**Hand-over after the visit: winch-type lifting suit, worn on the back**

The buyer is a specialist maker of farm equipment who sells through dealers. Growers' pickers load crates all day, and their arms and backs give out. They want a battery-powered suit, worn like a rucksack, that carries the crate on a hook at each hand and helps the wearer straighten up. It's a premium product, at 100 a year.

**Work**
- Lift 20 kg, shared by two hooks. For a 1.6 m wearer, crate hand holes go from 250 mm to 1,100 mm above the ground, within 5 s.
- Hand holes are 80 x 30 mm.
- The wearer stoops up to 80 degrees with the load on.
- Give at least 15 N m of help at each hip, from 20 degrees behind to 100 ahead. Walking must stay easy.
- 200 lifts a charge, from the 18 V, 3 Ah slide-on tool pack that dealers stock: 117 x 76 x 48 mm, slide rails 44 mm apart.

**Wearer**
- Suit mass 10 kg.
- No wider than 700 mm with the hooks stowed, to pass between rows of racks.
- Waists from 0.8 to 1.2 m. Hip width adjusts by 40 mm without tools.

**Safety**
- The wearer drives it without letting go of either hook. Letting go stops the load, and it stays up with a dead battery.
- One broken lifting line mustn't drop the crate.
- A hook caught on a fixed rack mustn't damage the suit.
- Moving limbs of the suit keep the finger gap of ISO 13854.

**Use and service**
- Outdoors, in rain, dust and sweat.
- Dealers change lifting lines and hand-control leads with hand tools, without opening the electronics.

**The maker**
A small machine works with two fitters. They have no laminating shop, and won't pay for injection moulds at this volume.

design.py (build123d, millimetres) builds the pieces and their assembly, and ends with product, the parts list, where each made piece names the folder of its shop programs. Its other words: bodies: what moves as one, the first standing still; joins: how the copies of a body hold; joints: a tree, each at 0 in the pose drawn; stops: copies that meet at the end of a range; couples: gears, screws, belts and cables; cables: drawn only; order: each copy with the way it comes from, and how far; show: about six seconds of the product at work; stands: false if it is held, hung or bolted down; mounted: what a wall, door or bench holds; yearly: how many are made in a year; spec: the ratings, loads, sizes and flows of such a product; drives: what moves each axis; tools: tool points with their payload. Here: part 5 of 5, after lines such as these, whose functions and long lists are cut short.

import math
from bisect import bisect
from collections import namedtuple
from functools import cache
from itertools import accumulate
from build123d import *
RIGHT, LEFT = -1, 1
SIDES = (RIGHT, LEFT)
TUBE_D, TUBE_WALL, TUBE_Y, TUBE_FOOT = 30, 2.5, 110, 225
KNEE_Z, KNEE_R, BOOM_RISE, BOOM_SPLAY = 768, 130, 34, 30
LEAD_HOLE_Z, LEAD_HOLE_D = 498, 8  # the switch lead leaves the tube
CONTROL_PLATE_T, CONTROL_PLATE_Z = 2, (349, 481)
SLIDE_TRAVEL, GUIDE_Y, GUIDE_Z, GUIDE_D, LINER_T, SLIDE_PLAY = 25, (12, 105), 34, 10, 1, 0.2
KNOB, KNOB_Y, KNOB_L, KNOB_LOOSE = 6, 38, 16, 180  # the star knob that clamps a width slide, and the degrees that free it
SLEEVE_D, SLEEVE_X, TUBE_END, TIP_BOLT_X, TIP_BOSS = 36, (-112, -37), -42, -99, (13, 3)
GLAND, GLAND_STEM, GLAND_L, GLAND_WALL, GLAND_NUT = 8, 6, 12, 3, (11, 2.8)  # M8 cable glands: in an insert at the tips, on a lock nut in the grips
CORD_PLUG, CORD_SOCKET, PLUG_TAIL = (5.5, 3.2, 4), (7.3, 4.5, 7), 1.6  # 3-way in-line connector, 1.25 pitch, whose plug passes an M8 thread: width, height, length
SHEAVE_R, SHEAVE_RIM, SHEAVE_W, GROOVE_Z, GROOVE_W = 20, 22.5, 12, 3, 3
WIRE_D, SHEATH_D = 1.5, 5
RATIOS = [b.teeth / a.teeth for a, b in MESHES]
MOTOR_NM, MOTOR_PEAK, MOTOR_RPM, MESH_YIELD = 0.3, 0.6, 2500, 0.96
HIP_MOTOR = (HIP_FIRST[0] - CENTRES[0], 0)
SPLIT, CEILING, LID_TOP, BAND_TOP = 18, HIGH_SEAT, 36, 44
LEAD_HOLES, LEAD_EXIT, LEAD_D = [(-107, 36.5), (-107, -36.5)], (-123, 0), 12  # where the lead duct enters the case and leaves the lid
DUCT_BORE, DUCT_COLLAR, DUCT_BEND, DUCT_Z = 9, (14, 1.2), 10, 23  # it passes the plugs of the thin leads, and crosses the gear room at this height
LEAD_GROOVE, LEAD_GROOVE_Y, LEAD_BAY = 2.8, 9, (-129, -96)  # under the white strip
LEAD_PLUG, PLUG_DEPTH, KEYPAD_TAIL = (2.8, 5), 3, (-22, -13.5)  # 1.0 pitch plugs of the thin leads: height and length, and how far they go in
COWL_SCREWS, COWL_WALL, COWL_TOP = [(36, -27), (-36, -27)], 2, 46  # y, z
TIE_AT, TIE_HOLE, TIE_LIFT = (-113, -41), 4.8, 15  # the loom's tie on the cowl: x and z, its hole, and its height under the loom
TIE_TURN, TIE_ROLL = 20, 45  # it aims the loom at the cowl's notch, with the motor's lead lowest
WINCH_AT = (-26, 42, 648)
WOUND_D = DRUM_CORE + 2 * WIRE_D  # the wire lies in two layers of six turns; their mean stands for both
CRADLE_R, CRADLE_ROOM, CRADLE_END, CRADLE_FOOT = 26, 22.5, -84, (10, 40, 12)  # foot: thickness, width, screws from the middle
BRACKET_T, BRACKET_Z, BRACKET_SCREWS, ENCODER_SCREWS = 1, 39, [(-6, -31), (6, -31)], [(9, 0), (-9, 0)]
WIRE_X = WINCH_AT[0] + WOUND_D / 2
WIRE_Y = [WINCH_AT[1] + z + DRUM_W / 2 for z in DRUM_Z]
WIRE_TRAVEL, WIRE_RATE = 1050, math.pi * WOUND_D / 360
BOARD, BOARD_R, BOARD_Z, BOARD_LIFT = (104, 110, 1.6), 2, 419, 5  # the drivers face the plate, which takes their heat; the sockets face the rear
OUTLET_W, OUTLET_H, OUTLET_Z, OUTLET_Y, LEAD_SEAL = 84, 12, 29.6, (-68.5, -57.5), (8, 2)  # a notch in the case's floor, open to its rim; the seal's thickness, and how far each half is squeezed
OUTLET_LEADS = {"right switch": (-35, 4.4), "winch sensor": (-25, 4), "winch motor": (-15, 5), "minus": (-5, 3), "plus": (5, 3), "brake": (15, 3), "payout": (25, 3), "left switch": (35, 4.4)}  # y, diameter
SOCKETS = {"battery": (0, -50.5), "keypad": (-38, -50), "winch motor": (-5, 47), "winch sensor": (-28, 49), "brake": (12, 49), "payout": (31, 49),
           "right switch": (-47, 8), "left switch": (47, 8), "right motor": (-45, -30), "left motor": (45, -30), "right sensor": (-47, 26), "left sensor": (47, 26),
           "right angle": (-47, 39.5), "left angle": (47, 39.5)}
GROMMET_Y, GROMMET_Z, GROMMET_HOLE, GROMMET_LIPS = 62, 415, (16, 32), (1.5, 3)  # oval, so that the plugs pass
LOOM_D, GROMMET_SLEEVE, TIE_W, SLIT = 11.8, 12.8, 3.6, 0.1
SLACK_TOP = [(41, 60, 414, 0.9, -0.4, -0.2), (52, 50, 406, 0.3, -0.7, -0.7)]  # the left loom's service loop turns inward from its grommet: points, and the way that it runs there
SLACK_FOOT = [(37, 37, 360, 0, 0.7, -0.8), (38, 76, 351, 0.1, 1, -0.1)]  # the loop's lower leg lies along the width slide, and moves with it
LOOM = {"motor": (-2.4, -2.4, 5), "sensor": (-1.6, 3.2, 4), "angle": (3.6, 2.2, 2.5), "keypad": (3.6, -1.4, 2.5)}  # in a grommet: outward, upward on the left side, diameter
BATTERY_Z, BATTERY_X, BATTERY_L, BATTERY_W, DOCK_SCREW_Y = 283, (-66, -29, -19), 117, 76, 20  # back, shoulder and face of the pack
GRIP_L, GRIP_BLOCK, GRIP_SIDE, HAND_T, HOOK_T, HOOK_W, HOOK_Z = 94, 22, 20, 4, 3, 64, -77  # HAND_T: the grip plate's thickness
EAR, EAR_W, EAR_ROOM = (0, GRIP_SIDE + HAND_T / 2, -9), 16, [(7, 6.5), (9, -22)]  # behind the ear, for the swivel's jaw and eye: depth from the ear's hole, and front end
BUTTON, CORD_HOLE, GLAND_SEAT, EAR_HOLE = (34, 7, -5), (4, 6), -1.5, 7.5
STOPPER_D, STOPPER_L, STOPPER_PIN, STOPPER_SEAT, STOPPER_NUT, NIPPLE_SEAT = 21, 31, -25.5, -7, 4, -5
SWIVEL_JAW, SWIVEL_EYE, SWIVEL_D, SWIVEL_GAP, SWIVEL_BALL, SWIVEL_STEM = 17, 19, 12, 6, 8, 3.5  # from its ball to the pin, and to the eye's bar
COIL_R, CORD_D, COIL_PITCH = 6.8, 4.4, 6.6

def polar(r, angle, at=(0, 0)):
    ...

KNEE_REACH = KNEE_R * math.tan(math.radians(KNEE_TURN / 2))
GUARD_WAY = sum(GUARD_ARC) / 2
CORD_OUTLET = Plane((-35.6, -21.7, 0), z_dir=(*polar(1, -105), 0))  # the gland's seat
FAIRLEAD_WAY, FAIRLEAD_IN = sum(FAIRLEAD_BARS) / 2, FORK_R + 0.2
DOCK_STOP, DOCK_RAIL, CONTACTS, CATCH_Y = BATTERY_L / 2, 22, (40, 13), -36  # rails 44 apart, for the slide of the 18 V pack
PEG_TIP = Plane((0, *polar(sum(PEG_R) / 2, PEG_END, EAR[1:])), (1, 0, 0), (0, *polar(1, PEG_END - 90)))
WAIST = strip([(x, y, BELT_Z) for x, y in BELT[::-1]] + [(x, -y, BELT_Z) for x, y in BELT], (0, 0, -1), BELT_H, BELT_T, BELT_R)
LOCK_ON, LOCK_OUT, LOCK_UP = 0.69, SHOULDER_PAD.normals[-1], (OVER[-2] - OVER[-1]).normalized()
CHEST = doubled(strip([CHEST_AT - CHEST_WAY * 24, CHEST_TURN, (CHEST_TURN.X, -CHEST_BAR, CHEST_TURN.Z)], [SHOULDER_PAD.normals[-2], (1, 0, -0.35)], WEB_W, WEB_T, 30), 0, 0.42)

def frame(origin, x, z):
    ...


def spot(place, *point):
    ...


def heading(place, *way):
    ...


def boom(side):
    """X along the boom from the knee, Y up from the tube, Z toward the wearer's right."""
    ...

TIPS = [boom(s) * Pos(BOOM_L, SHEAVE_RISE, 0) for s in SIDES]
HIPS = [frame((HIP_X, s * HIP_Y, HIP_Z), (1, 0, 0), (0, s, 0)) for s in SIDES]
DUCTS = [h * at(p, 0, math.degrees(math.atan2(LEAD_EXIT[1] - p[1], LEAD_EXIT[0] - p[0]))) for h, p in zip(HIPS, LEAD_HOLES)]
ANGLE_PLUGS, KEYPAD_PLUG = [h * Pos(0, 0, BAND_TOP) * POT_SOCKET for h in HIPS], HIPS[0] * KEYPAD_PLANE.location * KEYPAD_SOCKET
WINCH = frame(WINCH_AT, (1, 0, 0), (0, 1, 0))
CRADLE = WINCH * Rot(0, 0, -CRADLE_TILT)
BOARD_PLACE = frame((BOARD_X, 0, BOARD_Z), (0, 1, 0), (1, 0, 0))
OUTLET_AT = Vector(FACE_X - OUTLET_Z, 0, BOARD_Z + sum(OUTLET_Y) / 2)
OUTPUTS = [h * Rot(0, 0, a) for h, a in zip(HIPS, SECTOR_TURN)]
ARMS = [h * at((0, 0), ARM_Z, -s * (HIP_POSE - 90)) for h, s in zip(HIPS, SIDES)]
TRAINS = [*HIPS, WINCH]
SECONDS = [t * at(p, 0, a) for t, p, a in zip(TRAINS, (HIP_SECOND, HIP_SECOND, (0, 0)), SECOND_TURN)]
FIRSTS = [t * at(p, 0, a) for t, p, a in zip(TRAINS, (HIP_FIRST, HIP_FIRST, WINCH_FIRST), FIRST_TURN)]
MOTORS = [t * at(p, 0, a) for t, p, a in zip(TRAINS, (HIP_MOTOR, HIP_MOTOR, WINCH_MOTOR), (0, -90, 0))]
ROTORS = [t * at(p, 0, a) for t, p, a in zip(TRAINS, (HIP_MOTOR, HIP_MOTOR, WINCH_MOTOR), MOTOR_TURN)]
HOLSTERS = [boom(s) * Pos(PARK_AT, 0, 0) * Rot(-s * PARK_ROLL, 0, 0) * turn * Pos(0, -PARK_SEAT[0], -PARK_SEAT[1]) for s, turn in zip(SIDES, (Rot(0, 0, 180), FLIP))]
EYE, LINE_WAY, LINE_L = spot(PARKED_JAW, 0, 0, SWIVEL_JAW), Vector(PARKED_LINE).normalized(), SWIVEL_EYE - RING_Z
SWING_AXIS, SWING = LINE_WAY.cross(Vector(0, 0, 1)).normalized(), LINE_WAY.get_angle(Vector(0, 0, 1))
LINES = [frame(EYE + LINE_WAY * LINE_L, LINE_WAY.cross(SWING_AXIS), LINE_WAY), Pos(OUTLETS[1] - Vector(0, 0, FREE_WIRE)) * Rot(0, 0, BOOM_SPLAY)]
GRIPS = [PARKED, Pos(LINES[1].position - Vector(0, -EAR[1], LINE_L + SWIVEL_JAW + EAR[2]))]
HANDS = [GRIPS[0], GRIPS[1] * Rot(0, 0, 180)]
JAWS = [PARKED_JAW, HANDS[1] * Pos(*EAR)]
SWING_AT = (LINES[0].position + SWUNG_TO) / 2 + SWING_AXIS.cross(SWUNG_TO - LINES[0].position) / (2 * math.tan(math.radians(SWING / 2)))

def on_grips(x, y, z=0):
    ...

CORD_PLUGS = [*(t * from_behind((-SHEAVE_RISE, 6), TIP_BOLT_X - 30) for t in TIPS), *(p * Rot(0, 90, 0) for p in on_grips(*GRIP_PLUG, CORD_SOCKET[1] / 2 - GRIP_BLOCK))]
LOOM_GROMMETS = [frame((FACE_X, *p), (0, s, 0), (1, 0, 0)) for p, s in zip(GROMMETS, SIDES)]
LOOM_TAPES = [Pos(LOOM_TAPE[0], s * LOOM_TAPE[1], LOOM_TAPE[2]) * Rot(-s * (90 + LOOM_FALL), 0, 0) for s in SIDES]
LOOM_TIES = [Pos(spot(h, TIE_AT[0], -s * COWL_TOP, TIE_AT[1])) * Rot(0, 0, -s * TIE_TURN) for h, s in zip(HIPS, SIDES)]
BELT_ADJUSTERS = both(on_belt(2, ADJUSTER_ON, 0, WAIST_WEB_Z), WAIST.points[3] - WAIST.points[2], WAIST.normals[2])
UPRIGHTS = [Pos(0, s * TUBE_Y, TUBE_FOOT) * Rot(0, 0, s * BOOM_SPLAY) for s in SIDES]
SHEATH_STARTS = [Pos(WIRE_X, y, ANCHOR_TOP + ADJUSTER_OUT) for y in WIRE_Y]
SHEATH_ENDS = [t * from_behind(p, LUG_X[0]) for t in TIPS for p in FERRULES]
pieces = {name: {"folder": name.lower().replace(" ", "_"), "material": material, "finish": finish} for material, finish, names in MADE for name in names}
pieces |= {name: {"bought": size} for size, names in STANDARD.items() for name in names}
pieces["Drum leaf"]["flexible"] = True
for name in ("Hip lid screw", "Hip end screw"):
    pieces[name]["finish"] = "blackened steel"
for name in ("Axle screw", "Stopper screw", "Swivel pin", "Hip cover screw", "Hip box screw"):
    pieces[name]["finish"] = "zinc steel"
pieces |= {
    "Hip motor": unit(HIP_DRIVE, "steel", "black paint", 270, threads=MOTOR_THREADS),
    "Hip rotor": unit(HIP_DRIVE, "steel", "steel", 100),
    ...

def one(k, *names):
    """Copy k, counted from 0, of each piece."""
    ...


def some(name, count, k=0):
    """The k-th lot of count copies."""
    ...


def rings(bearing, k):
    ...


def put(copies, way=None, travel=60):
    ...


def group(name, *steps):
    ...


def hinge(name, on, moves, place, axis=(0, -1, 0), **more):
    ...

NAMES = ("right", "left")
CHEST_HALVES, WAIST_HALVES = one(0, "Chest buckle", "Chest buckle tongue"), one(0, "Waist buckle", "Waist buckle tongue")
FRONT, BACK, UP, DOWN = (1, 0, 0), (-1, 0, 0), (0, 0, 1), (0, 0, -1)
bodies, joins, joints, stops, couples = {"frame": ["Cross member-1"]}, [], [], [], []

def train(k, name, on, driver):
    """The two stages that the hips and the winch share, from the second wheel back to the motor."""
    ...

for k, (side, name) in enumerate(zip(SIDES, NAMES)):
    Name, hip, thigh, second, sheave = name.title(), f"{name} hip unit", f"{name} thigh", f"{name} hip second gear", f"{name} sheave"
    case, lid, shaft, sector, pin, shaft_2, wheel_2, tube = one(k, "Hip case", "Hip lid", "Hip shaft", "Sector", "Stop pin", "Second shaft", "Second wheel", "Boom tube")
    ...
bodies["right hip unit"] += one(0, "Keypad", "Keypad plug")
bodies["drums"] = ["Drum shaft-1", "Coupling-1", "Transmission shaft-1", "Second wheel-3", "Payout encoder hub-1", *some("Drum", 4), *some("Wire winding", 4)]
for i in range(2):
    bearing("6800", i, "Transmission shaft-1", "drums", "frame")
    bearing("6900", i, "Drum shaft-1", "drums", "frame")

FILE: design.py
joins += [["Second wheel-3", "Transmission shaft-1", "press"], *([c, "Winch case-1", "press"] for c in some("Case dowel", 2) + some("Cradle dowel", 2)),
          *([c, "Controller plate-1", "press"] for c in some("Standoff", 8) + some("Case stud", 4)), *([c, "Winch plate-1", "press"] for c in some("Pad nut", 6)), ["Keypad-1", "Right hip cover-1", "glue"],
          *(join for chip, pad in zip(some("Motor driver", 3), some("Heat pad", 3)) for join in ([chip, "Controller board-1", "solder"], [pad, chip, "glue"])),
          ["Blanking pin-1", "Grommet-2", "press"], ["Case gasket-1", "Controller plate-1", "glue"], ["Lead seal-1", "Controller case-1", "glue"], [*one(0, "Keypad plug", "Keypad"), "press"],
          *([c, "Lead saddle-1", "glue"] for c in ("Lead seal-2", *some("Saddle strip", 2))),
          ["Contact block-1", "Battery dock-1", "glue"], ["Battery-1", "Battery dock-1", "snap"], ["Waist belt-1", "Belt stiffener-1", "sew"],
          ["Lumbar foam-1", "Belt stiffener-1", "glue"], ["Lumbar pad-1", "Lumbar foam-1", "glue"], *([*one(k, "Wire winding", "Drum"), "linked"] for k in range(4))]

UNHOOKED = {"right strap.turn": 90}
SWUNG = {"right strap.turn": 96, "right wire.turn": SWING, "right strap.tilt": 2, "right strap.lean": -22}
UNPARKED = SWUNG | {"right jaw": 90}
joints += [hinge("winch", "frame", "drums", WINCH, range=[0, WIRE_TRAVEL / WIRE_RATE], after=UNPARKED),
           {"name": "right wire", "type": "turn-slide", "on": "frame", "moves": "right line", "at": list(SWING_AT), "axis": list(DOWN), "about": list(SWING_AXIS),
            "range": {"slide": [0, WIRE_TRAVEL], "turn": [0, SWING]}, "after": UNHOOKED, "slack": True},
           {"name": "right strap", "type": "ball", "on": "right line", "moves": "right swivel", "at": list(EYE), "axis": list(heading(boom(RIGHT), 1, 0, 0)), "slack": True},
           {"name": "left wire", "type": "cord", "on": "frame", "moves": "left line", "at": list(spot(TIPS[1], *polar(SHEAVE_R, -BOOM_RISE), -GROOVE_Z)), "axis": list(DOWN), "range": [0, WIRE_TRAVEL]},
           {"name": "left strap", "type": "ball", "on": "left line", "moves": "left swivel", "at": list(spot(JAWS[1], 0, 0, SWIVEL_JAW)), "axis": list(UP), "slack": True},
           *(hinge(f"{name} jaw", f"{name} swivel", f"{name} hand", jaw, heading(jaw, 0, -1, 0), slack=True, **more) for name, jaw, more in zip(NAMES, JAWS, ({"after": SWUNG}, {})))]
train(2, "winch", "frame", "winch")
couples += [{"follows": "right wire.slide", "drive": "winch", "ratio": WIRE_RATE, "between": ["Wire stopper-1", "Drum-1"], "cable": True},
            {"follows": "left wire", "drive": "winch", "ratio": WIRE_RATE, "drum": "Drum-4"}]

# ---- Cables
BLACK_LEAD, GREY_LEAD, CORD, ROPE = "black rubber", "#58585a plastic", "#141414 plastic", "stainless steel"


def on(body, *points, place=Location()):
    """Points of a cable's way on one body: (x, y, z), or (x, y, z) followed by the way that it runs there."""
    points = [tuple(p) for p in points]
    return [(body, spot(place, *p[:3]), heading(place, *p[3:]) if p[3:] else None) for p in points]


def cable(d, finish, *runs):
    way = [p for run in runs for p in run]
    chord = lambda a, b: (b[1] - a[1]) / max((b[1] - a[1]).length, 1) ** 2
    ways = [p[2] if p[2] is not None else chord(way[max(k - 1, 0)], p) + chord(p, way[min(k + 1, len(way) - 1)]) for k, p in enumerate(way)]
    return {"d": d, "finish": finish, "through": [[body, [round(v, 2) for v in p], [round(v, 3) for v in w.normalized()]] for (body, p, _), w in zip(way, ways)]}


def sided(side, *points):
    """Points given for the left side, on either side."""
    return [tuple(v * side if i % 3 == 1 else v for i, v in enumerate(p)) for p in points]


def plugged(socket, shift=0):
    """Out of a socket on the board's rear."""
    x, y = SOCKETS[socket]
    return on("frame", (x + shift, y, -1, *DOWN), (x + shift, y, -9, *DOWN), place=BOARD_PLACE)


def let_out(name, board):
    """From a socket, down through the seal in the case's floor."""
    y, z = OUTLET_LEADS[name][0], board[0][1].Z
    way = [(OUTLET_AT.X, (y + 3 * board[0][1].Y) / 4, z - 16, 0, (y - board[0][1].Y) / 50, -1)] if z > OUTLET_AT.Z + 40 else []
    return [*board, *on("frame", *way, *((OUTLET_AT.X, y, BOARD_Z + end, *DOWN) for end in OUTLET_Y[::-1]))]


def drip_loop(name, y):
    """Below the case the lead turns up again, behind it."""
    r, z = 15, BOARD_Z + OUTLET_Y[0]
    return [*let_out(name, plugged(name)), *on("frame", (OUTLET_AT.X - r, (OUTLET_LEADS[name][0] + y) / 2, z - r, *BACK), (OUTLET_AT.X - 2 * r, y, z + 2, *UP), (OUTLET_AT.X - 2 * r, y, BOARD_Z, *UP))]


def service_loop(k):
    """Bodies and places along a loom's U, from the grommet's mouth on; the leads keep their order in it, untwisted."""
    way = [("frame", LOOM_GROMMETS[k] * Pos(0, 0, CONTROL_PLATE_T + GROMMET_LIPS[1]))]
    for body, points in (("frame", SLACK_TOP), (f"{NAMES[k]} hip unit", SLACK_FOOT)):
        for p in sided(SIDES[k], *points):
            last, run = Plane(way[-1][1]), Vector(p[3:])
            way.append((body, frame(p[:3], last.x_dir.rotate(Axis((0, 0, 0), last.z_dir.cross(run)), last.z_dir.get_angle(run)), run)))
    return way


def coiled(points, split, hand):
    """The turns of a coiled cord about a line; those beyond the split go with the hand piece."""
    line = Edge.make_spline([Vector(p) for p in points])
    count, turns = 4 * round(line.length / COIL_PITCH), []
    for i in range(count + 1):
        p, t = line.position_at(i / count), line.tangent_at(i / count)
        out = t.cross(Vector(0, 1, 0)).normalized().rotate(Axis((0, 0, 0), t), 90 * i)
        turns.append(("frame" if i < split * count else hand, p + out * COIL_R, t.cross(out) * 2 * math.pi * COIL_R + t * COIL_PITCH))
    return turns


SHEATH_ARCS = [[(-1, 38, 830), (40, 88, 893), (133, 163, 933)], [(3, 26, 826), (38, 76, 883), (135, 158, 930)]]  # outer and inner, on the left
COIL_LINES = [[(276, -274, 878), (243, -270, 782), (188, -266, 747), (134, -256, 785), (111, -247, 838)],
              [(255, 285, 905), (205, 295, 845), (208, 305, 795), (255, 315, 780), (300, 318, 795)]]
COIL_SPLIT = (0.62, 0.7)
# Supply: the pack gives 18 V, 20 A at most, which the processor shares out, through a 20 A contactor and a 10 A fuse to each driver
# Behind a 1 A fuse and the power switch the board makes 12 V 0.15 A for the gates and the contactor, 5 V 0.3 A for sensors and 3.3 V for logic
# Stop: the power key on the right hip works a latch chip of its own; a press takes the supply from contactor, gates and brake within 0.1 s, whatever the processor does
# Winch motor and hip motors, 5 A rated and 10 A peak: one DRV8432 each, three of its half bridges, with a shunt that is read at its pads; by the black 5 mm leads, 3 x 1 mm2
# Winch brake, 0.4 A: the winch driver's fourth half bridge, by the brake lead; it closes whenever that driver is reset or loses its supply
# Motor encoders and Hall sensors: inputs with 2.2 k pull-ups and filters, by the screened grey 4 mm leads. Hip potentiometers: analogue inputs, by thin grey leads
# Payout encoder: an analogue input, by the payout lead, whose plug fits no other socket; two comparators on it are the final limits
# Grip switches, right to raise and left to lower: by the coiled three-core cords. A switch counts as pressed only while its working contact is shut and its resting one open, so a broken core stops the winch
# Winch enable, in hardware: one switch alone is pressed, and the limit of that direction is not reached; both together stop it. It lapses 0.1 s after release, and the brake closes
# Hip enable, in hardware and apart from the winch's: either switch is pressed, whatever the limits say. It lapses over a second after release, in which the processor fades the assist out
# Each bridge also needs its go line from the processor, which a resistor holds low: a reset by the watchdog stops all three and closes the brake, even with a switch held
# Keypad: the power key, one input and three lamp outputs, by a thin grey lead
# Every lead is fitted finished, with a plug at each end. The coiled cords unplug inside the grips and the boom tubes, and their plugs pass the glands' threads
# Each loom is tied behind its grommet and on its motor cowl, which takes a pull off the plugs; between the ties a service loop behind the lumbar pad feeds the width slide
# The thin leads cross the hips in ducts, and unplug under the white boxes
# Of each pair of wires one carries the load and the other is set slack at its adjuster; both are drawn taut
cables = []
for k, (start, end) in enumerate(zip(SHEATH_STARTS, SHEATH_ENDS)):
    side, tip, groove = SIDES[k // 2], TIPS[k // 2], GROOVE_Z * (1, -1)[k % 2]
    sheath = [*on("frame", (0, 0, 6, *UP), (0, 0, 18, *UP), place=start), *on("frame", *sided(side, *SHEATH_ARCS[k in (1, 2)])), *on("frame", (0, 0, 18, *DOWN), (0, 0, 6, *DOWN), place=end)]
    line = LINES[k // 2]
    eyelet = math.copysign(GROOVE_Z, heading(line, 1, 0, 0).dot(heading(tip, 0, 0, groove)))
    cables += [cable(SHEATH_D, BLACK_LEAD, sheath),
               cable(WIRE_D, ROPE, on("drums", (WIRE_X, WIRE_Y[k], WINCH_AT[2], *UP)), on("frame", (WIRE_X, WIRE_Y[k], WINCH_AT[2] + CRADLE_R, *UP)), sheath,
                     on("frame", (0, 0, -13, *DOWN), place=end), on("frame", *((*polar(SHEAVE_R, a), groove, *polar(1, a - 90), 0) for a in (90, 30, -BOOM_RISE)), place=tip),
                     on(f"{NAMES[k // 2]} line", (eyelet, 0, 1, *DOWN), (eyelet, 0, NIPPLE_SEAT - 2, *DOWN), place=line))]
for k, (side, name) in enumerate(zip(SIDES, NAMES)):
    hand, hip, up = f"{name} hand", f"{name} hip unit", -side
    glands = TIPS[k] * CORD_OUTLET.location, on_grips(*CORD_HOLE, GLAND_SEAT)[k]
    ends = [spot(gland, 0, 0, GLAND_L + 7) for gland in glands]
    tip_plug, grip_plug, mated = CORD_PLUGS[k], CORD_PLUGS[k + 2], PLUG_TAIL + CORD_SOCKET[2]
    cables += [cable(CORD_D, CORD, drip_loop(f"{name} switch", side * 44),
                     on("frame", *sided(side, (-33, 78, 478), (-11, 103.7, LEAD_HOLE_Z, 0.85, 0.49, 0.15), (3, 112, 520, *UP), (0, TUBE_Y, KNEE_Z - KNEE_REACH, *UP))),
                     on("frame", (KNEE_REACH, 0, 0, *FRONT), place=boom(side)), on("frame", (0, 0, mated + 12, *DOWN), (0, 0, mated - 1, *DOWN), place=tip_plug)),
               cable(CORD_D, CORD, on("frame", (0, 0, 1, *DOWN), place=tip_plug),
                     on("frame", (TIP_BOLT_X, 0, 7, *FRONT), (-60, 4, 2, 1, 0, -0.15), (-45.6, 4.4, 0, *FRONT), (-35.2, -0.8, 0, 0.6, -0.8, 0), place=TIPS[k]),
                     on("frame", (0, 0, -10, *UP), (0, 0, GLAND_L + 1, *UP), place=glands[0]), coiled([ends[0], *COIL_LINES[k], ends[1]], COIL_SPLIT[k], hand),
                     on(hand, (0, 0, GLAND_L + 1, *DOWN), (0, 0, 0.5 - GLAND_STEM, *DOWN), place=glands[1]), on(hand, (0, 0, 1, *UP), place=grip_plug)),
               cable(2, BLACK_LEAD, on(hand, (0, 0, mated - 1, *UP), place=grip_plug), on(hand, *sided(up, (BUTTON[0] - 1.5, BUTTON[1] - 3.5, BUTTON[2] - 13, 0.7, 0.7, 0.2)), place=GRIPS[k]))]

    def loom(socket, lead):
        """From a socket, through the grommet, round the service loop, and out to the tie on the cowl."""
        board, y, z = plugged(socket), LOOM[lead][0], side * LOOM[lead][1]
        grommet = Vector(board[-1][1].X, side * (GROMMET_Y + y), GROMMET_Z + z)
        across = grommet - board[-1][1]
        return [*board, *on("frame", (*(grommet - across / 2 - Vector(min(across.length / 2, 18), 0, 0)), *across), (*grommet, *FRONT)),
                *(p for body, place in service_loop(k) for p in on(body, (*LOOM[lead][:2], 0, *UP), place=place)),
                *on(hip, *((z, -side * y, along, *UP) for along in (-6, 6)), place=LOOM_TAPES[k]),
                *on(hip, (z, 0, y, 0, side, 0), place=LOOM_TIES[k] * Pos(0, 0, TIE_LIFT + LOOM_D / 2) * Rot(0, -side * TIE_ROLL, 0))]

    for lead, finish, out in (("motor", BLACK_LEAD, -20), ("sensor", GREY_LEAD, -14.5)):
        cables.append(cable(LOOM[lead][2], finish, loom(f"{name} {lead}", lead),
                            on(hip, *sided(up, (-105, COWL_TOP, out, 0, -1, 0), (-105, 36, out, 0, -1, 0), (*polar(33, 45, HIP_MOTOR), out, -1, -1, 0)), place=HIPS[k])))
    run, level = math.dist(LEAD_HOLES[0], LEAD_EXIT), BAND_TOP + LEAD_GROOVE / 2
    for socket, lead, way, plug in ((f"{name} angle", "angle", -1, ANGLE_PLUGS[k]), ("keypad", "keypad", 1, KEYPAD_PLUG))[:2 - k]:
        x, apart, across = LEAD_HOLES[0][0] - 1.5 + 1.3 * way, 1.4 * way * side, 2.3 * side
        cables.append(cable(LOOM[lead][2], GREY_LEAD, loom(socket, lead), on(hip, *sided(up, (x, COWL_TOP, -8.5, 0, -1, 0)), place=HIPS[k]),
                            on(hip, (apart, across, 0, *UP), (apart, across, DUCT_Z - DUCT_BEND, *UP), *((along, across, DUCT_Z - apart, *FRONT) for along in (DUCT_BEND, run - DUCT_BEND)),
                               (run + apart, across, DUCT_Z + DUCT_BEND, *UP), (run + apart, across, level - 8, *UP), place=DUCTS[k]),
                            on(hip, (LEAD_EXIT[0] + 6, 1.8 * way, level, *FRONT), *((along, way * LEAD_GROOVE_Y, level, *FRONT) for along in (LEAD_BAY[1] - 2, -34)), place=HIPS[k]),
                            on(hip, (0, 0, LEAD_PLUG[1] - PLUG_DEPTH - 0.5, *DOWN), place=plug)))
for name, finish, y, passing, z in (("winch motor", BLACK_LEAD, -12, (-32, -6, 475), -43), ("brake", BLACK_LEAD, 12, (-21, -12, 475), -84), ("winch sensor", GREY_LEAD, -20, (-28, -44, 475), -110)):
    cables.append(cable(OUTLET_LEADS[name][1], finish, drip_loop(name, y), on("frame", passing), on("frame", (0, 50, z, 0, -1, 0), (0, 29, z, 0, -1, 0), place=MOTORS[2])))
cables.append(cable(OUTLET_LEADS["payout"][1], GREY_LEAD, drip_loop("payout", 20), on("frame", (-30, 42, 478), (-24, 74, 530), (-26, 85, 590, *UP)), on("frame", (0, 12.5, BRACKET_Z + 4, 0, -1, 0), place=WINCH)))
for name, way, finish in (("plus", 1, "red plastic"), ("minus", -1, BLACK_LEAD)):
    y = (CONTACTS[0] + DOCK_STOP - 2) / 2 + 4 * way
    cables.append(cable(OUTLET_LEADS[name][1], finish, let_out(name, plugged("battery", 2.5 * way)),
                        on("frame", (0, 26 + 4 * way, 327 + 2 * way), (2, y, BATTERY_Z + 14, *DOWN), (BATTERY_X[2] + 7, y, BATTERY_Z, *BACK))))

# ---- Order of assembly
THREADED, WOUND = {"in_place": "threaded"}, {"in_place": "wound"}


def compound(k, name):
    """The motor with its pinion, and the compound gears of one train with their bearings: pressed together aside, and laid into mesh."""
    out, motor = heading(TRAINS[k], 0, 0, 1), one(k, "Hip motor", "Hip rotor") if k < 2 else one(0, "Winch motor", "Winch rotor")
    second, low, high = (f"Second shaft-{k + 1}", rings("688", 6 + k), rings("698", k)) if k < 2 else ("Transmission shaft-1", rings("6800", 0), rings("6800", 1))
    return [group(f"{name} motor", put(motor), put(f"Motor pinion-{k + 1}", out), put(f"Pinion pin-{k + 1}", heading(ROTORS[k], 1, 0, 0), 15)),
            group(f"{name} first gear", put(f"First shaft-{k + 1}"), put(f"First wheel-{k + 1}", -out), put(rings("688", 2 * k), -out), put(rings("688", 2 * k + 1), out)),
            group(f"{name} second gear", put(second), put(f"Second wheel-{k + 1}", -out), put(low, -out), put(high, out)),
            group(f"{name} gears", put(f"@{name} first gear"), put(f"@{name} second gear", (SECONDS[k].position - FIRSTS[k].position).normalized()))]


def hip_steps(k):
    name, Name, out = f"{NAMES[k]} hip", NAMES[k].title(), Vector(0, SIDES[k], 0)
    n = lambda piece, count=1: some(piece, count, k)
    return [*compound(k, name),
            group(f"{name} cover", put(f"{Name} hip cover-1"), *([put("Keypad-1", heading(KEYPAD_PLUG, *DOWN)), put("Keypad plug-1", heading(KEYPAD_PLUG, *UP), 8)] if k == 0 else [])),
            group(name, put(n("Hip case")), put(rings("6902", 2 * k), out), put(one(k, "Lip seal", "Blind grommet"), -out),
                  put([*n("Stop pin"), f"Case dowel-{k + 3}"], out), put(f"@{name} motor", -out), put(n("Motor screw", 4), out), put(n("Hip shaft"), -out, 80),
                  put(n("Key"), heading(OUTPUTS[k], 1, 0, 0), 6) | {"path": [list(heading(OUTPUTS[k], 6, 0, 0)), list(out * 50)]},
                  put(f"@{name} gears", out), put(n("Sector"), out), put(rings("6902", 2 * k + 1), out), put(n("Sector clip"), out, 20), put(n("Lead duct"), out),
                  put(n("Hip lid"), out), put(n("Hip lid screw", 2) + n("Hip end screw", 2), out), put(n("Hip case screw", 2), -out),
                  put(one(k, "Potentiometer", "Potentiometer hub"), out), put(n("Sensor screw", 2), out), put(n("Angle plug"), BACK, 15),
                  put(f"@{name} cover", out), put(n("Hip cover screw", 2) + n("Hip box screw", 2), out),
                  put(n("Hip base"), -out), put(n("Base screw", 4), -out, 20), put(n("Motor cowl"), BACK, 90), put(n("Cowl screw", 2), FRONT, 30),
                  put(n("Thigh arm"), -out, 30), put(n("Arm screw", 4), -out, 30)),
            put(n("Slide liner"), FRONT), put(f"@{name}", out, 160), put(n("Slide guide", 4), BACK, 30), put(n("Guide screw", 4), BACK, 30), put(n("Width knob"), BACK, 30)]

def boom_steps(k):
    name, along, across = NAMES[k], heading(TIPS[k], 1, 0, 0), heading(TIPS[k], 0, 0, 1)
    n = lambda piece, count=1: some(piece, count, k)
    return [group(f"{name} sheave", put(n("Sheave")), put(rings("6900", 2 * k + 2), -across), put(rings("6900", 2 * k + 3), across), put(n("Sheave sleeve"), across)),
            group(f"{name} guard", put(n("Wire guard")), put(n("Fairlead"), heading(TIPS[k], *polar(1, FAIRLEAD_WAY), 0), 50), put(f"@{name} sheave", heading(TIPS[k], *polar(-1, FAIRLEAD_WAY), 0))),
            group(f"{name} tip", put(n("Tip housing")), *(put(n(piece), heading(TIPS[k], *CORD_OUTLET.z_dir), 15) for piece in ("Tip insert", "Tip gland")),
                  put(f"@{name} guard", heading(TIPS[k], *polar(1, GUARD_WAY), 0), 70), put(n("Sheave axle"), across),
                  put(n("Axle screw", 2)[0], across), put(n("Axle screw", 2)[1], -across), put(n("Sheath ferrule", 2), -along, 20)),
            group(f"{name} rail", put(f"{name.title()} rail-1"), put(n("Rail nut", 4), BACK, 20)),
            group(f"{name} boom", put(n("Boom tube")), put(n("Tube clamp", 2)[1], DOWN, 480), put(n("Tube clamp", 2)[0], DOWN, 90), put(n("Tube plug"), DOWN),
                  put(n("Clamp pin", 2) + n("Tube grommet"), heading(UPRIGHTS[k], *BACK), 15),
                  put(n("Holster"), heading(HOLSTERS[k], 0, -1, 0.3), 30), put(n("Holster magnet"), heading(HOLSTERS[k], *PEG_TIP.z_dir), 15),
                  put(n("Boom band"), along, 180), put(one(k, "Cord plug", "Cord socket"), along, 110),
                  put(f"@{name} tip", along, 90), put(n("Tip bolt"), heading(TIPS[k], 0, 1, 0)), put(n("Tip nut"), heading(TIPS[k], 0, -1, 0), 20)),
            put(f"@{name} rail", BACK), put(f"@{name} boom", BACK, 30), put(n("Cross screw", 2) + n("Cross head screw"), FRONT)]


def hand_steps(k):
    name, hand, line = NAMES[k], HANDS[k], LINES[k]
    n = lambda piece, count=1: some(piece, count, k)
    unhooked = {"turn": {"at": list(spot(hand, *EAR)), "axis": list(heading(hand, -1, 0, 0)), "angle": 35}} if k == 0 else {}
    return [group(f"{name} grip plate", put(n("Grip plate")), put(n("Hook nut", 2), heading(hand, 0, -1, 0), 20), put(n("Ear eyelet"), heading(hand, 0, 1, 0), 15)),
            group(f"{name} hand", put(f"{name.title()} grip-1"), put(n("Gland nut"), heading(hand, 0, 0, -1), 20), put(n("Grip switch") + n("Grip gland"), heading(hand, 0, 0, 1)),
                  put(one(k + 2, "Cord plug", "Cord socket"), heading(hand, 0, 0, -1), 20), put(n("Grip magnet"), heading(hand, *-PEG_TIP.z_dir), 30),
                  put(f"@{name} grip plate", heading(hand, 0, 1, 0)), put(n("Grip screw", 2), heading(hand, 0, 0, -1)), put(n("Crate hook"), heading(hand, 0, 0, -1)),
                  put(n("Hook screw", 2), heading(hand, 0, 1, 0))),
            group(f"{name} hand strap", put(n("Hand strap")), put(n("Strap pin"), heading(line, 1, 0, 0), 25)),
            group(f"{name} swivel", put(one(k, "Swivel eye", "Swivel jaw")), put(n("Strap loop")) | THREADED),
            group(f"{name} line", put(n("Wire stopper")), put(n("Wire stop", 2), heading(line, 0, 1, 0), 15), put(f"@{name} hand strap", heading(line, 1, 0, 0), 30),
                  put(f"@{name} swivel", heading(line, 0, 0, -1), 40), put(n("Stopper nut"), heading(line, 0, 1, 0), 15), put(n("Stopper screw"), heading(line, 0, -1, 0))),
            put(f"@{name} hand", heading(hand, 0, -1, 1), 60) | unhooked, put(n("Pin sleeve"), heading(JAWS[k], 0, 1, 0), 15),
            put(f"@{name} line", heading(JAWS[k], *UP), 50), put(n("Swivel pin"), heading(JAWS[k], 0, 1, 0), 20)]


def shoulder_steps(k):
    Name, way = NAMES[k].title(), lambda v: (v.X, -SIDES[k] * v.Y, v.Z)
    return [put(f"{Name} shoulder pad-1", DOWN, 12), put(f"{Name} shoulder foam-1", (-1, 0, -1), 12), put(f"Ladder lock-{k + 1}", way(LOCK_OUT)),
            *(put(f"{Name} {strap} strap-1") | THREADED for strap in ("front", "lower")), put(f"Belt tab-{k + 1}", way(WAIST.normals[4]), 15)]


def thigh_steps(k):
    Name, out, down = NAMES[k].title(), Vector(0, SIDES[k], 0), heading(ARMS[k], 1, 0, 0)
    return [group(f"{NAMES[k]} thigh belt", put(f"{Name} thigh belt-1"), put(one(k, "Hook tape", "Loop tape"), down, 130), put(f"{Name} thigh binding-1", -down, 30)),
            put(f"Thigh pad-{k + 1}", -out, 20), put(f"@{NAMES[k]} thigh belt", DOWN, 150), put(f"Thigh plate-{k + 1}", out), put(some("Thigh belt screw", 2, k), out)]


TO_LEFT, TO_RIGHT, OPEN_SIDE = (0, 1, 0), (0, -1, 0), heading(CRADLE, -1, 0, 0)
order = [put("Cross member-1"), *hip_steps(0), *hip_steps(1), *boom_steps(0), *boom_steps(1), *compound(2, "winch"),
         group("encoder", put("Encoder bracket-1"), put(["Payout encoder-1", "Payout encoder hub-1"], TO_LEFT), put(some("Encoder screw", 2), TO_RIGHT)),
         group("drums", put("Drum shaft-1"), *(put(c, TO_RIGHT, 80) for c in some("Drum", 4)[::-1]), put(rings("6900", 0), TO_RIGHT), put(rings("6900", 1), TO_LEFT), put("Coupling-1", TO_LEFT),
               put(some("Wire winding", 4)) | WOUND),
         group("winch", put("Winch case-1"), put(some("Case dowel", 2), TO_LEFT), put(some("Cradle dowel", 2), TO_RIGHT),
               put("@winch motor", TO_RIGHT), put(some("Motor screw", 4, 2), TO_LEFT), put("Drum cradle-1", TO_RIGHT), put(some("Cradle screw", 2), TO_LEFT), put("@drums", OPEN_SIDE),
               put("@winch gears", TO_LEFT), put("Winch lid-1", TO_LEFT), put(some("Winch lid screw", 4), TO_LEFT),
               put("@encoder", TO_LEFT), put(some("Encoder screw", 2, 1), TO_LEFT), put("Drum cover-1", OPEN_SIDE), put(some("Drum cover screw", 4), OPEN_SIDE)),
         group("winch plate", put("Winch plate-1"), put(some("Pad nut", 6), BACK, 15), put("Drum leaf-1", BACK), put(some("Leaf washer", 2), BACK), put(some("Leaf screw", 2), BACK)),
         put("@winch plate", FRONT), put(some("Clamp screw", 4) + some("Plate screw", 2), FRONT),
         put("@winch", BACK, 120), put("Sheath bracket-1", UP), put(some("Cover post", 2), BACK, 100), put(some("Mounting screw", 10), FRONT),
         *(step for k in (0, 2) for step in (put(one(k + 1, "Sheath adjuster"), UP), put(one(k + 1, "Adjuster nut"), DOWN, 8),
                                             group(f"adjuster {k + 1}", put(one(k, "Sheath adjuster")), put(one(k, "Adjuster nut"), DOWN, 20)), put(f"@adjuster {k + 1}", UP))),
         group("board", put("Controller board-1"), put(some("Motor driver", 3), FRONT), put(some("Heat pad", 3), FRONT)),
         group("controller case", put("Controller case-1"), put(some("Case insert", 2), BACK), put("Lead seal-1", FRONT)),
         group("saddle", put("Lead saddle-1"), put("Saddle strip-1", TO_LEFT, 15), put("Saddle strip-2", TO_RIGHT, 15), put("Lead seal-2", BACK)),
         group("controller", put("Controller plate-1"), put(some("Standoff", 8) + some("Case stud", 4), FRONT), put(some("Grommet", 2), FRONT), put("Blanking pin-1", FRONT, 15),
               put("Case gasket-1", BACK), put("@saddle", BACK), put(some("Saddle screw", 2), FRONT), put("@board", BACK), put(some("Board screw", 8), BACK)),
         put("@controller", FRONT, 100), put(some("Plate screw", 6)[2:], FRONT), put(some("Cable tie", 2), BACK, 15), put(some("Loom tape", 2)) | WOUND, put(some("Loom tie", 2), UP, 15),
         put("@controller case", BACK), put(some("Controller screw", 4), BACK),
         group("dock", put("Battery dock-1"), put(some("Dock insert", 2), FRONT), put("Contact block-1", FRONT)),
         put("@dock", BACK), put(some("Dock screw", 2), FRONT),
         *thigh_steps(0), *thigh_steps(1),
         put("Belt spacer-1", FRONT),
         group("waist belt", put("Waist belt-1"), put("Belt stiffener-1", UP, 110), put(some("Belt foam", 2), UP, 110),
               put(some("Belt binding", 4)[::2], UP, 20), put(some("Belt binding", 4)[1::2], DOWN, 20), *(put(f"Belt adjuster-{k + 1}", heading(BELT_ADJUSTERS[k], 0, 0, 1)) for k in range(2)),
               put(some("Waist webbing", 2)) | THREADED, put(WAIST_HALVES, FRONT), put(one(0, "Right waist strap", "Left waist strap")) | THREADED),
         put("@waist belt", FRONT, 300), put("Belt plate-1", FRONT), put(some("Waist belt screw", 4), FRONT), put("Lumbar foam-1", UP, 110), put("Lumbar pad-1", FRONT),
         put(some("Strap anchor", 2), FRONT), put(some("Hanger screw", 2), FRONT, 15), put(some("Hanger strap", 2)) | THREADED,
         group("back pad", put("Back pad-1"), put(some("Cushion core", 2), FRONT), put(some("Cushion mesh", 2), FRONT), put("Pad binding-1", TO_RIGHT, 15), put("Pad binding-2", TO_LEFT, 15)),
         put("@back pad", FRONT, 60) | {"path": [[3, 0, 0], [0, 0, -12], [60, 0, 0]]}, put(some("Pad washer", 4), FRONT), put(some("Pad screw", 4), FRONT),
         *shoulder_steps(0), *shoulder_steps(1), put(CHEST_HALVES, CHEST.normals[1]), put(one(0, "Right chest strap", "Left chest strap")) | THREADED, *hand_steps(0), *hand_steps(1),
         put("Back cover-1", BACK, 100), put(some("Back cover screw", 4), BACK), put("Battery-1", TO_RIGHT, 120)]

HIP_RATIO, WINCH_RATIO, LIFT = math.prod(RATIOS), math.prod(RATIOS[:2]), 2000
PULLEY_TURN = LIFT * WOUND_D / (2 * SHEAVE_R)


def drive(joint, by, ratio, meshes, brake):
    gain = ratio * MESH_YIELD ** meshes
    return {"joint": joint, "by": by, "rated": round(MOTOR_NM * gain, 1), "peak": round(MOTOR_PEAK * gain, 1), "speed": round(6 * MOTOR_RPM / ratio), "brake": brake}


product = {
    "name": "Winch-type back-worn lifting suit",
    "yearly": 100,
    "pieces": pieces, "bodies": bodies, "joins": joins, "joints": joints, "stops": stops, "couples": couples, "cables": cables, "order": order,
    "drives": [drive("winch", ["Winch motor-1", "Winch rotor-1"], WINCH_RATIO, 2, True),
               *(drive(f"{name} hip", one(k, "Hip motor", "Hip rotor"), HIP_RATIO, 3, False) for k, name in enumerate(NAMES))],
    "tools": [{"on": f"Crate hook-{k + 1}", "at": list(spot(HANDS[k], 0, 15, HOOK_Z)), "payload_kg": 10} for k in range(2)],
    "stands": False, "mounted": ["Waist belt-1", "Back pad-1"],
    "show": [{"move": {"right lock": KNOB_LOOSE, "left lock": KNOB_LOOSE}, "seconds": 0.3},
             {"move": UNHOOKED | {"right width": SLIDE_TRAVEL, "left width": SLIDE_TRAVEL}, "seconds": 0.6},
             {"move": UNPARKED | {"right width": 0, "left width": 0}, "seconds": 0.9},
             {"move": {"right lock": 0, "left lock": 0}, "seconds": 0.3},
             {"move": {"winch": LIFT, "right pulley": PULLEY_TURN, "left pulley": PULLEY_TURN, "right hip": 80, "left hip": 80}, "seconds": 2.4},
             {"move": {"winch": 0, "right pulley": 0, "left pulley": 0, "right hip": 0, "left hip": 0}, "seconds": 2.4}],
    "spec": {"grams": 10000, "volts": 18, "loads": [{"on": axle, "newtons": 100, "way": list(DOWN)} for axle in some("Sheave axle", 2)]}}
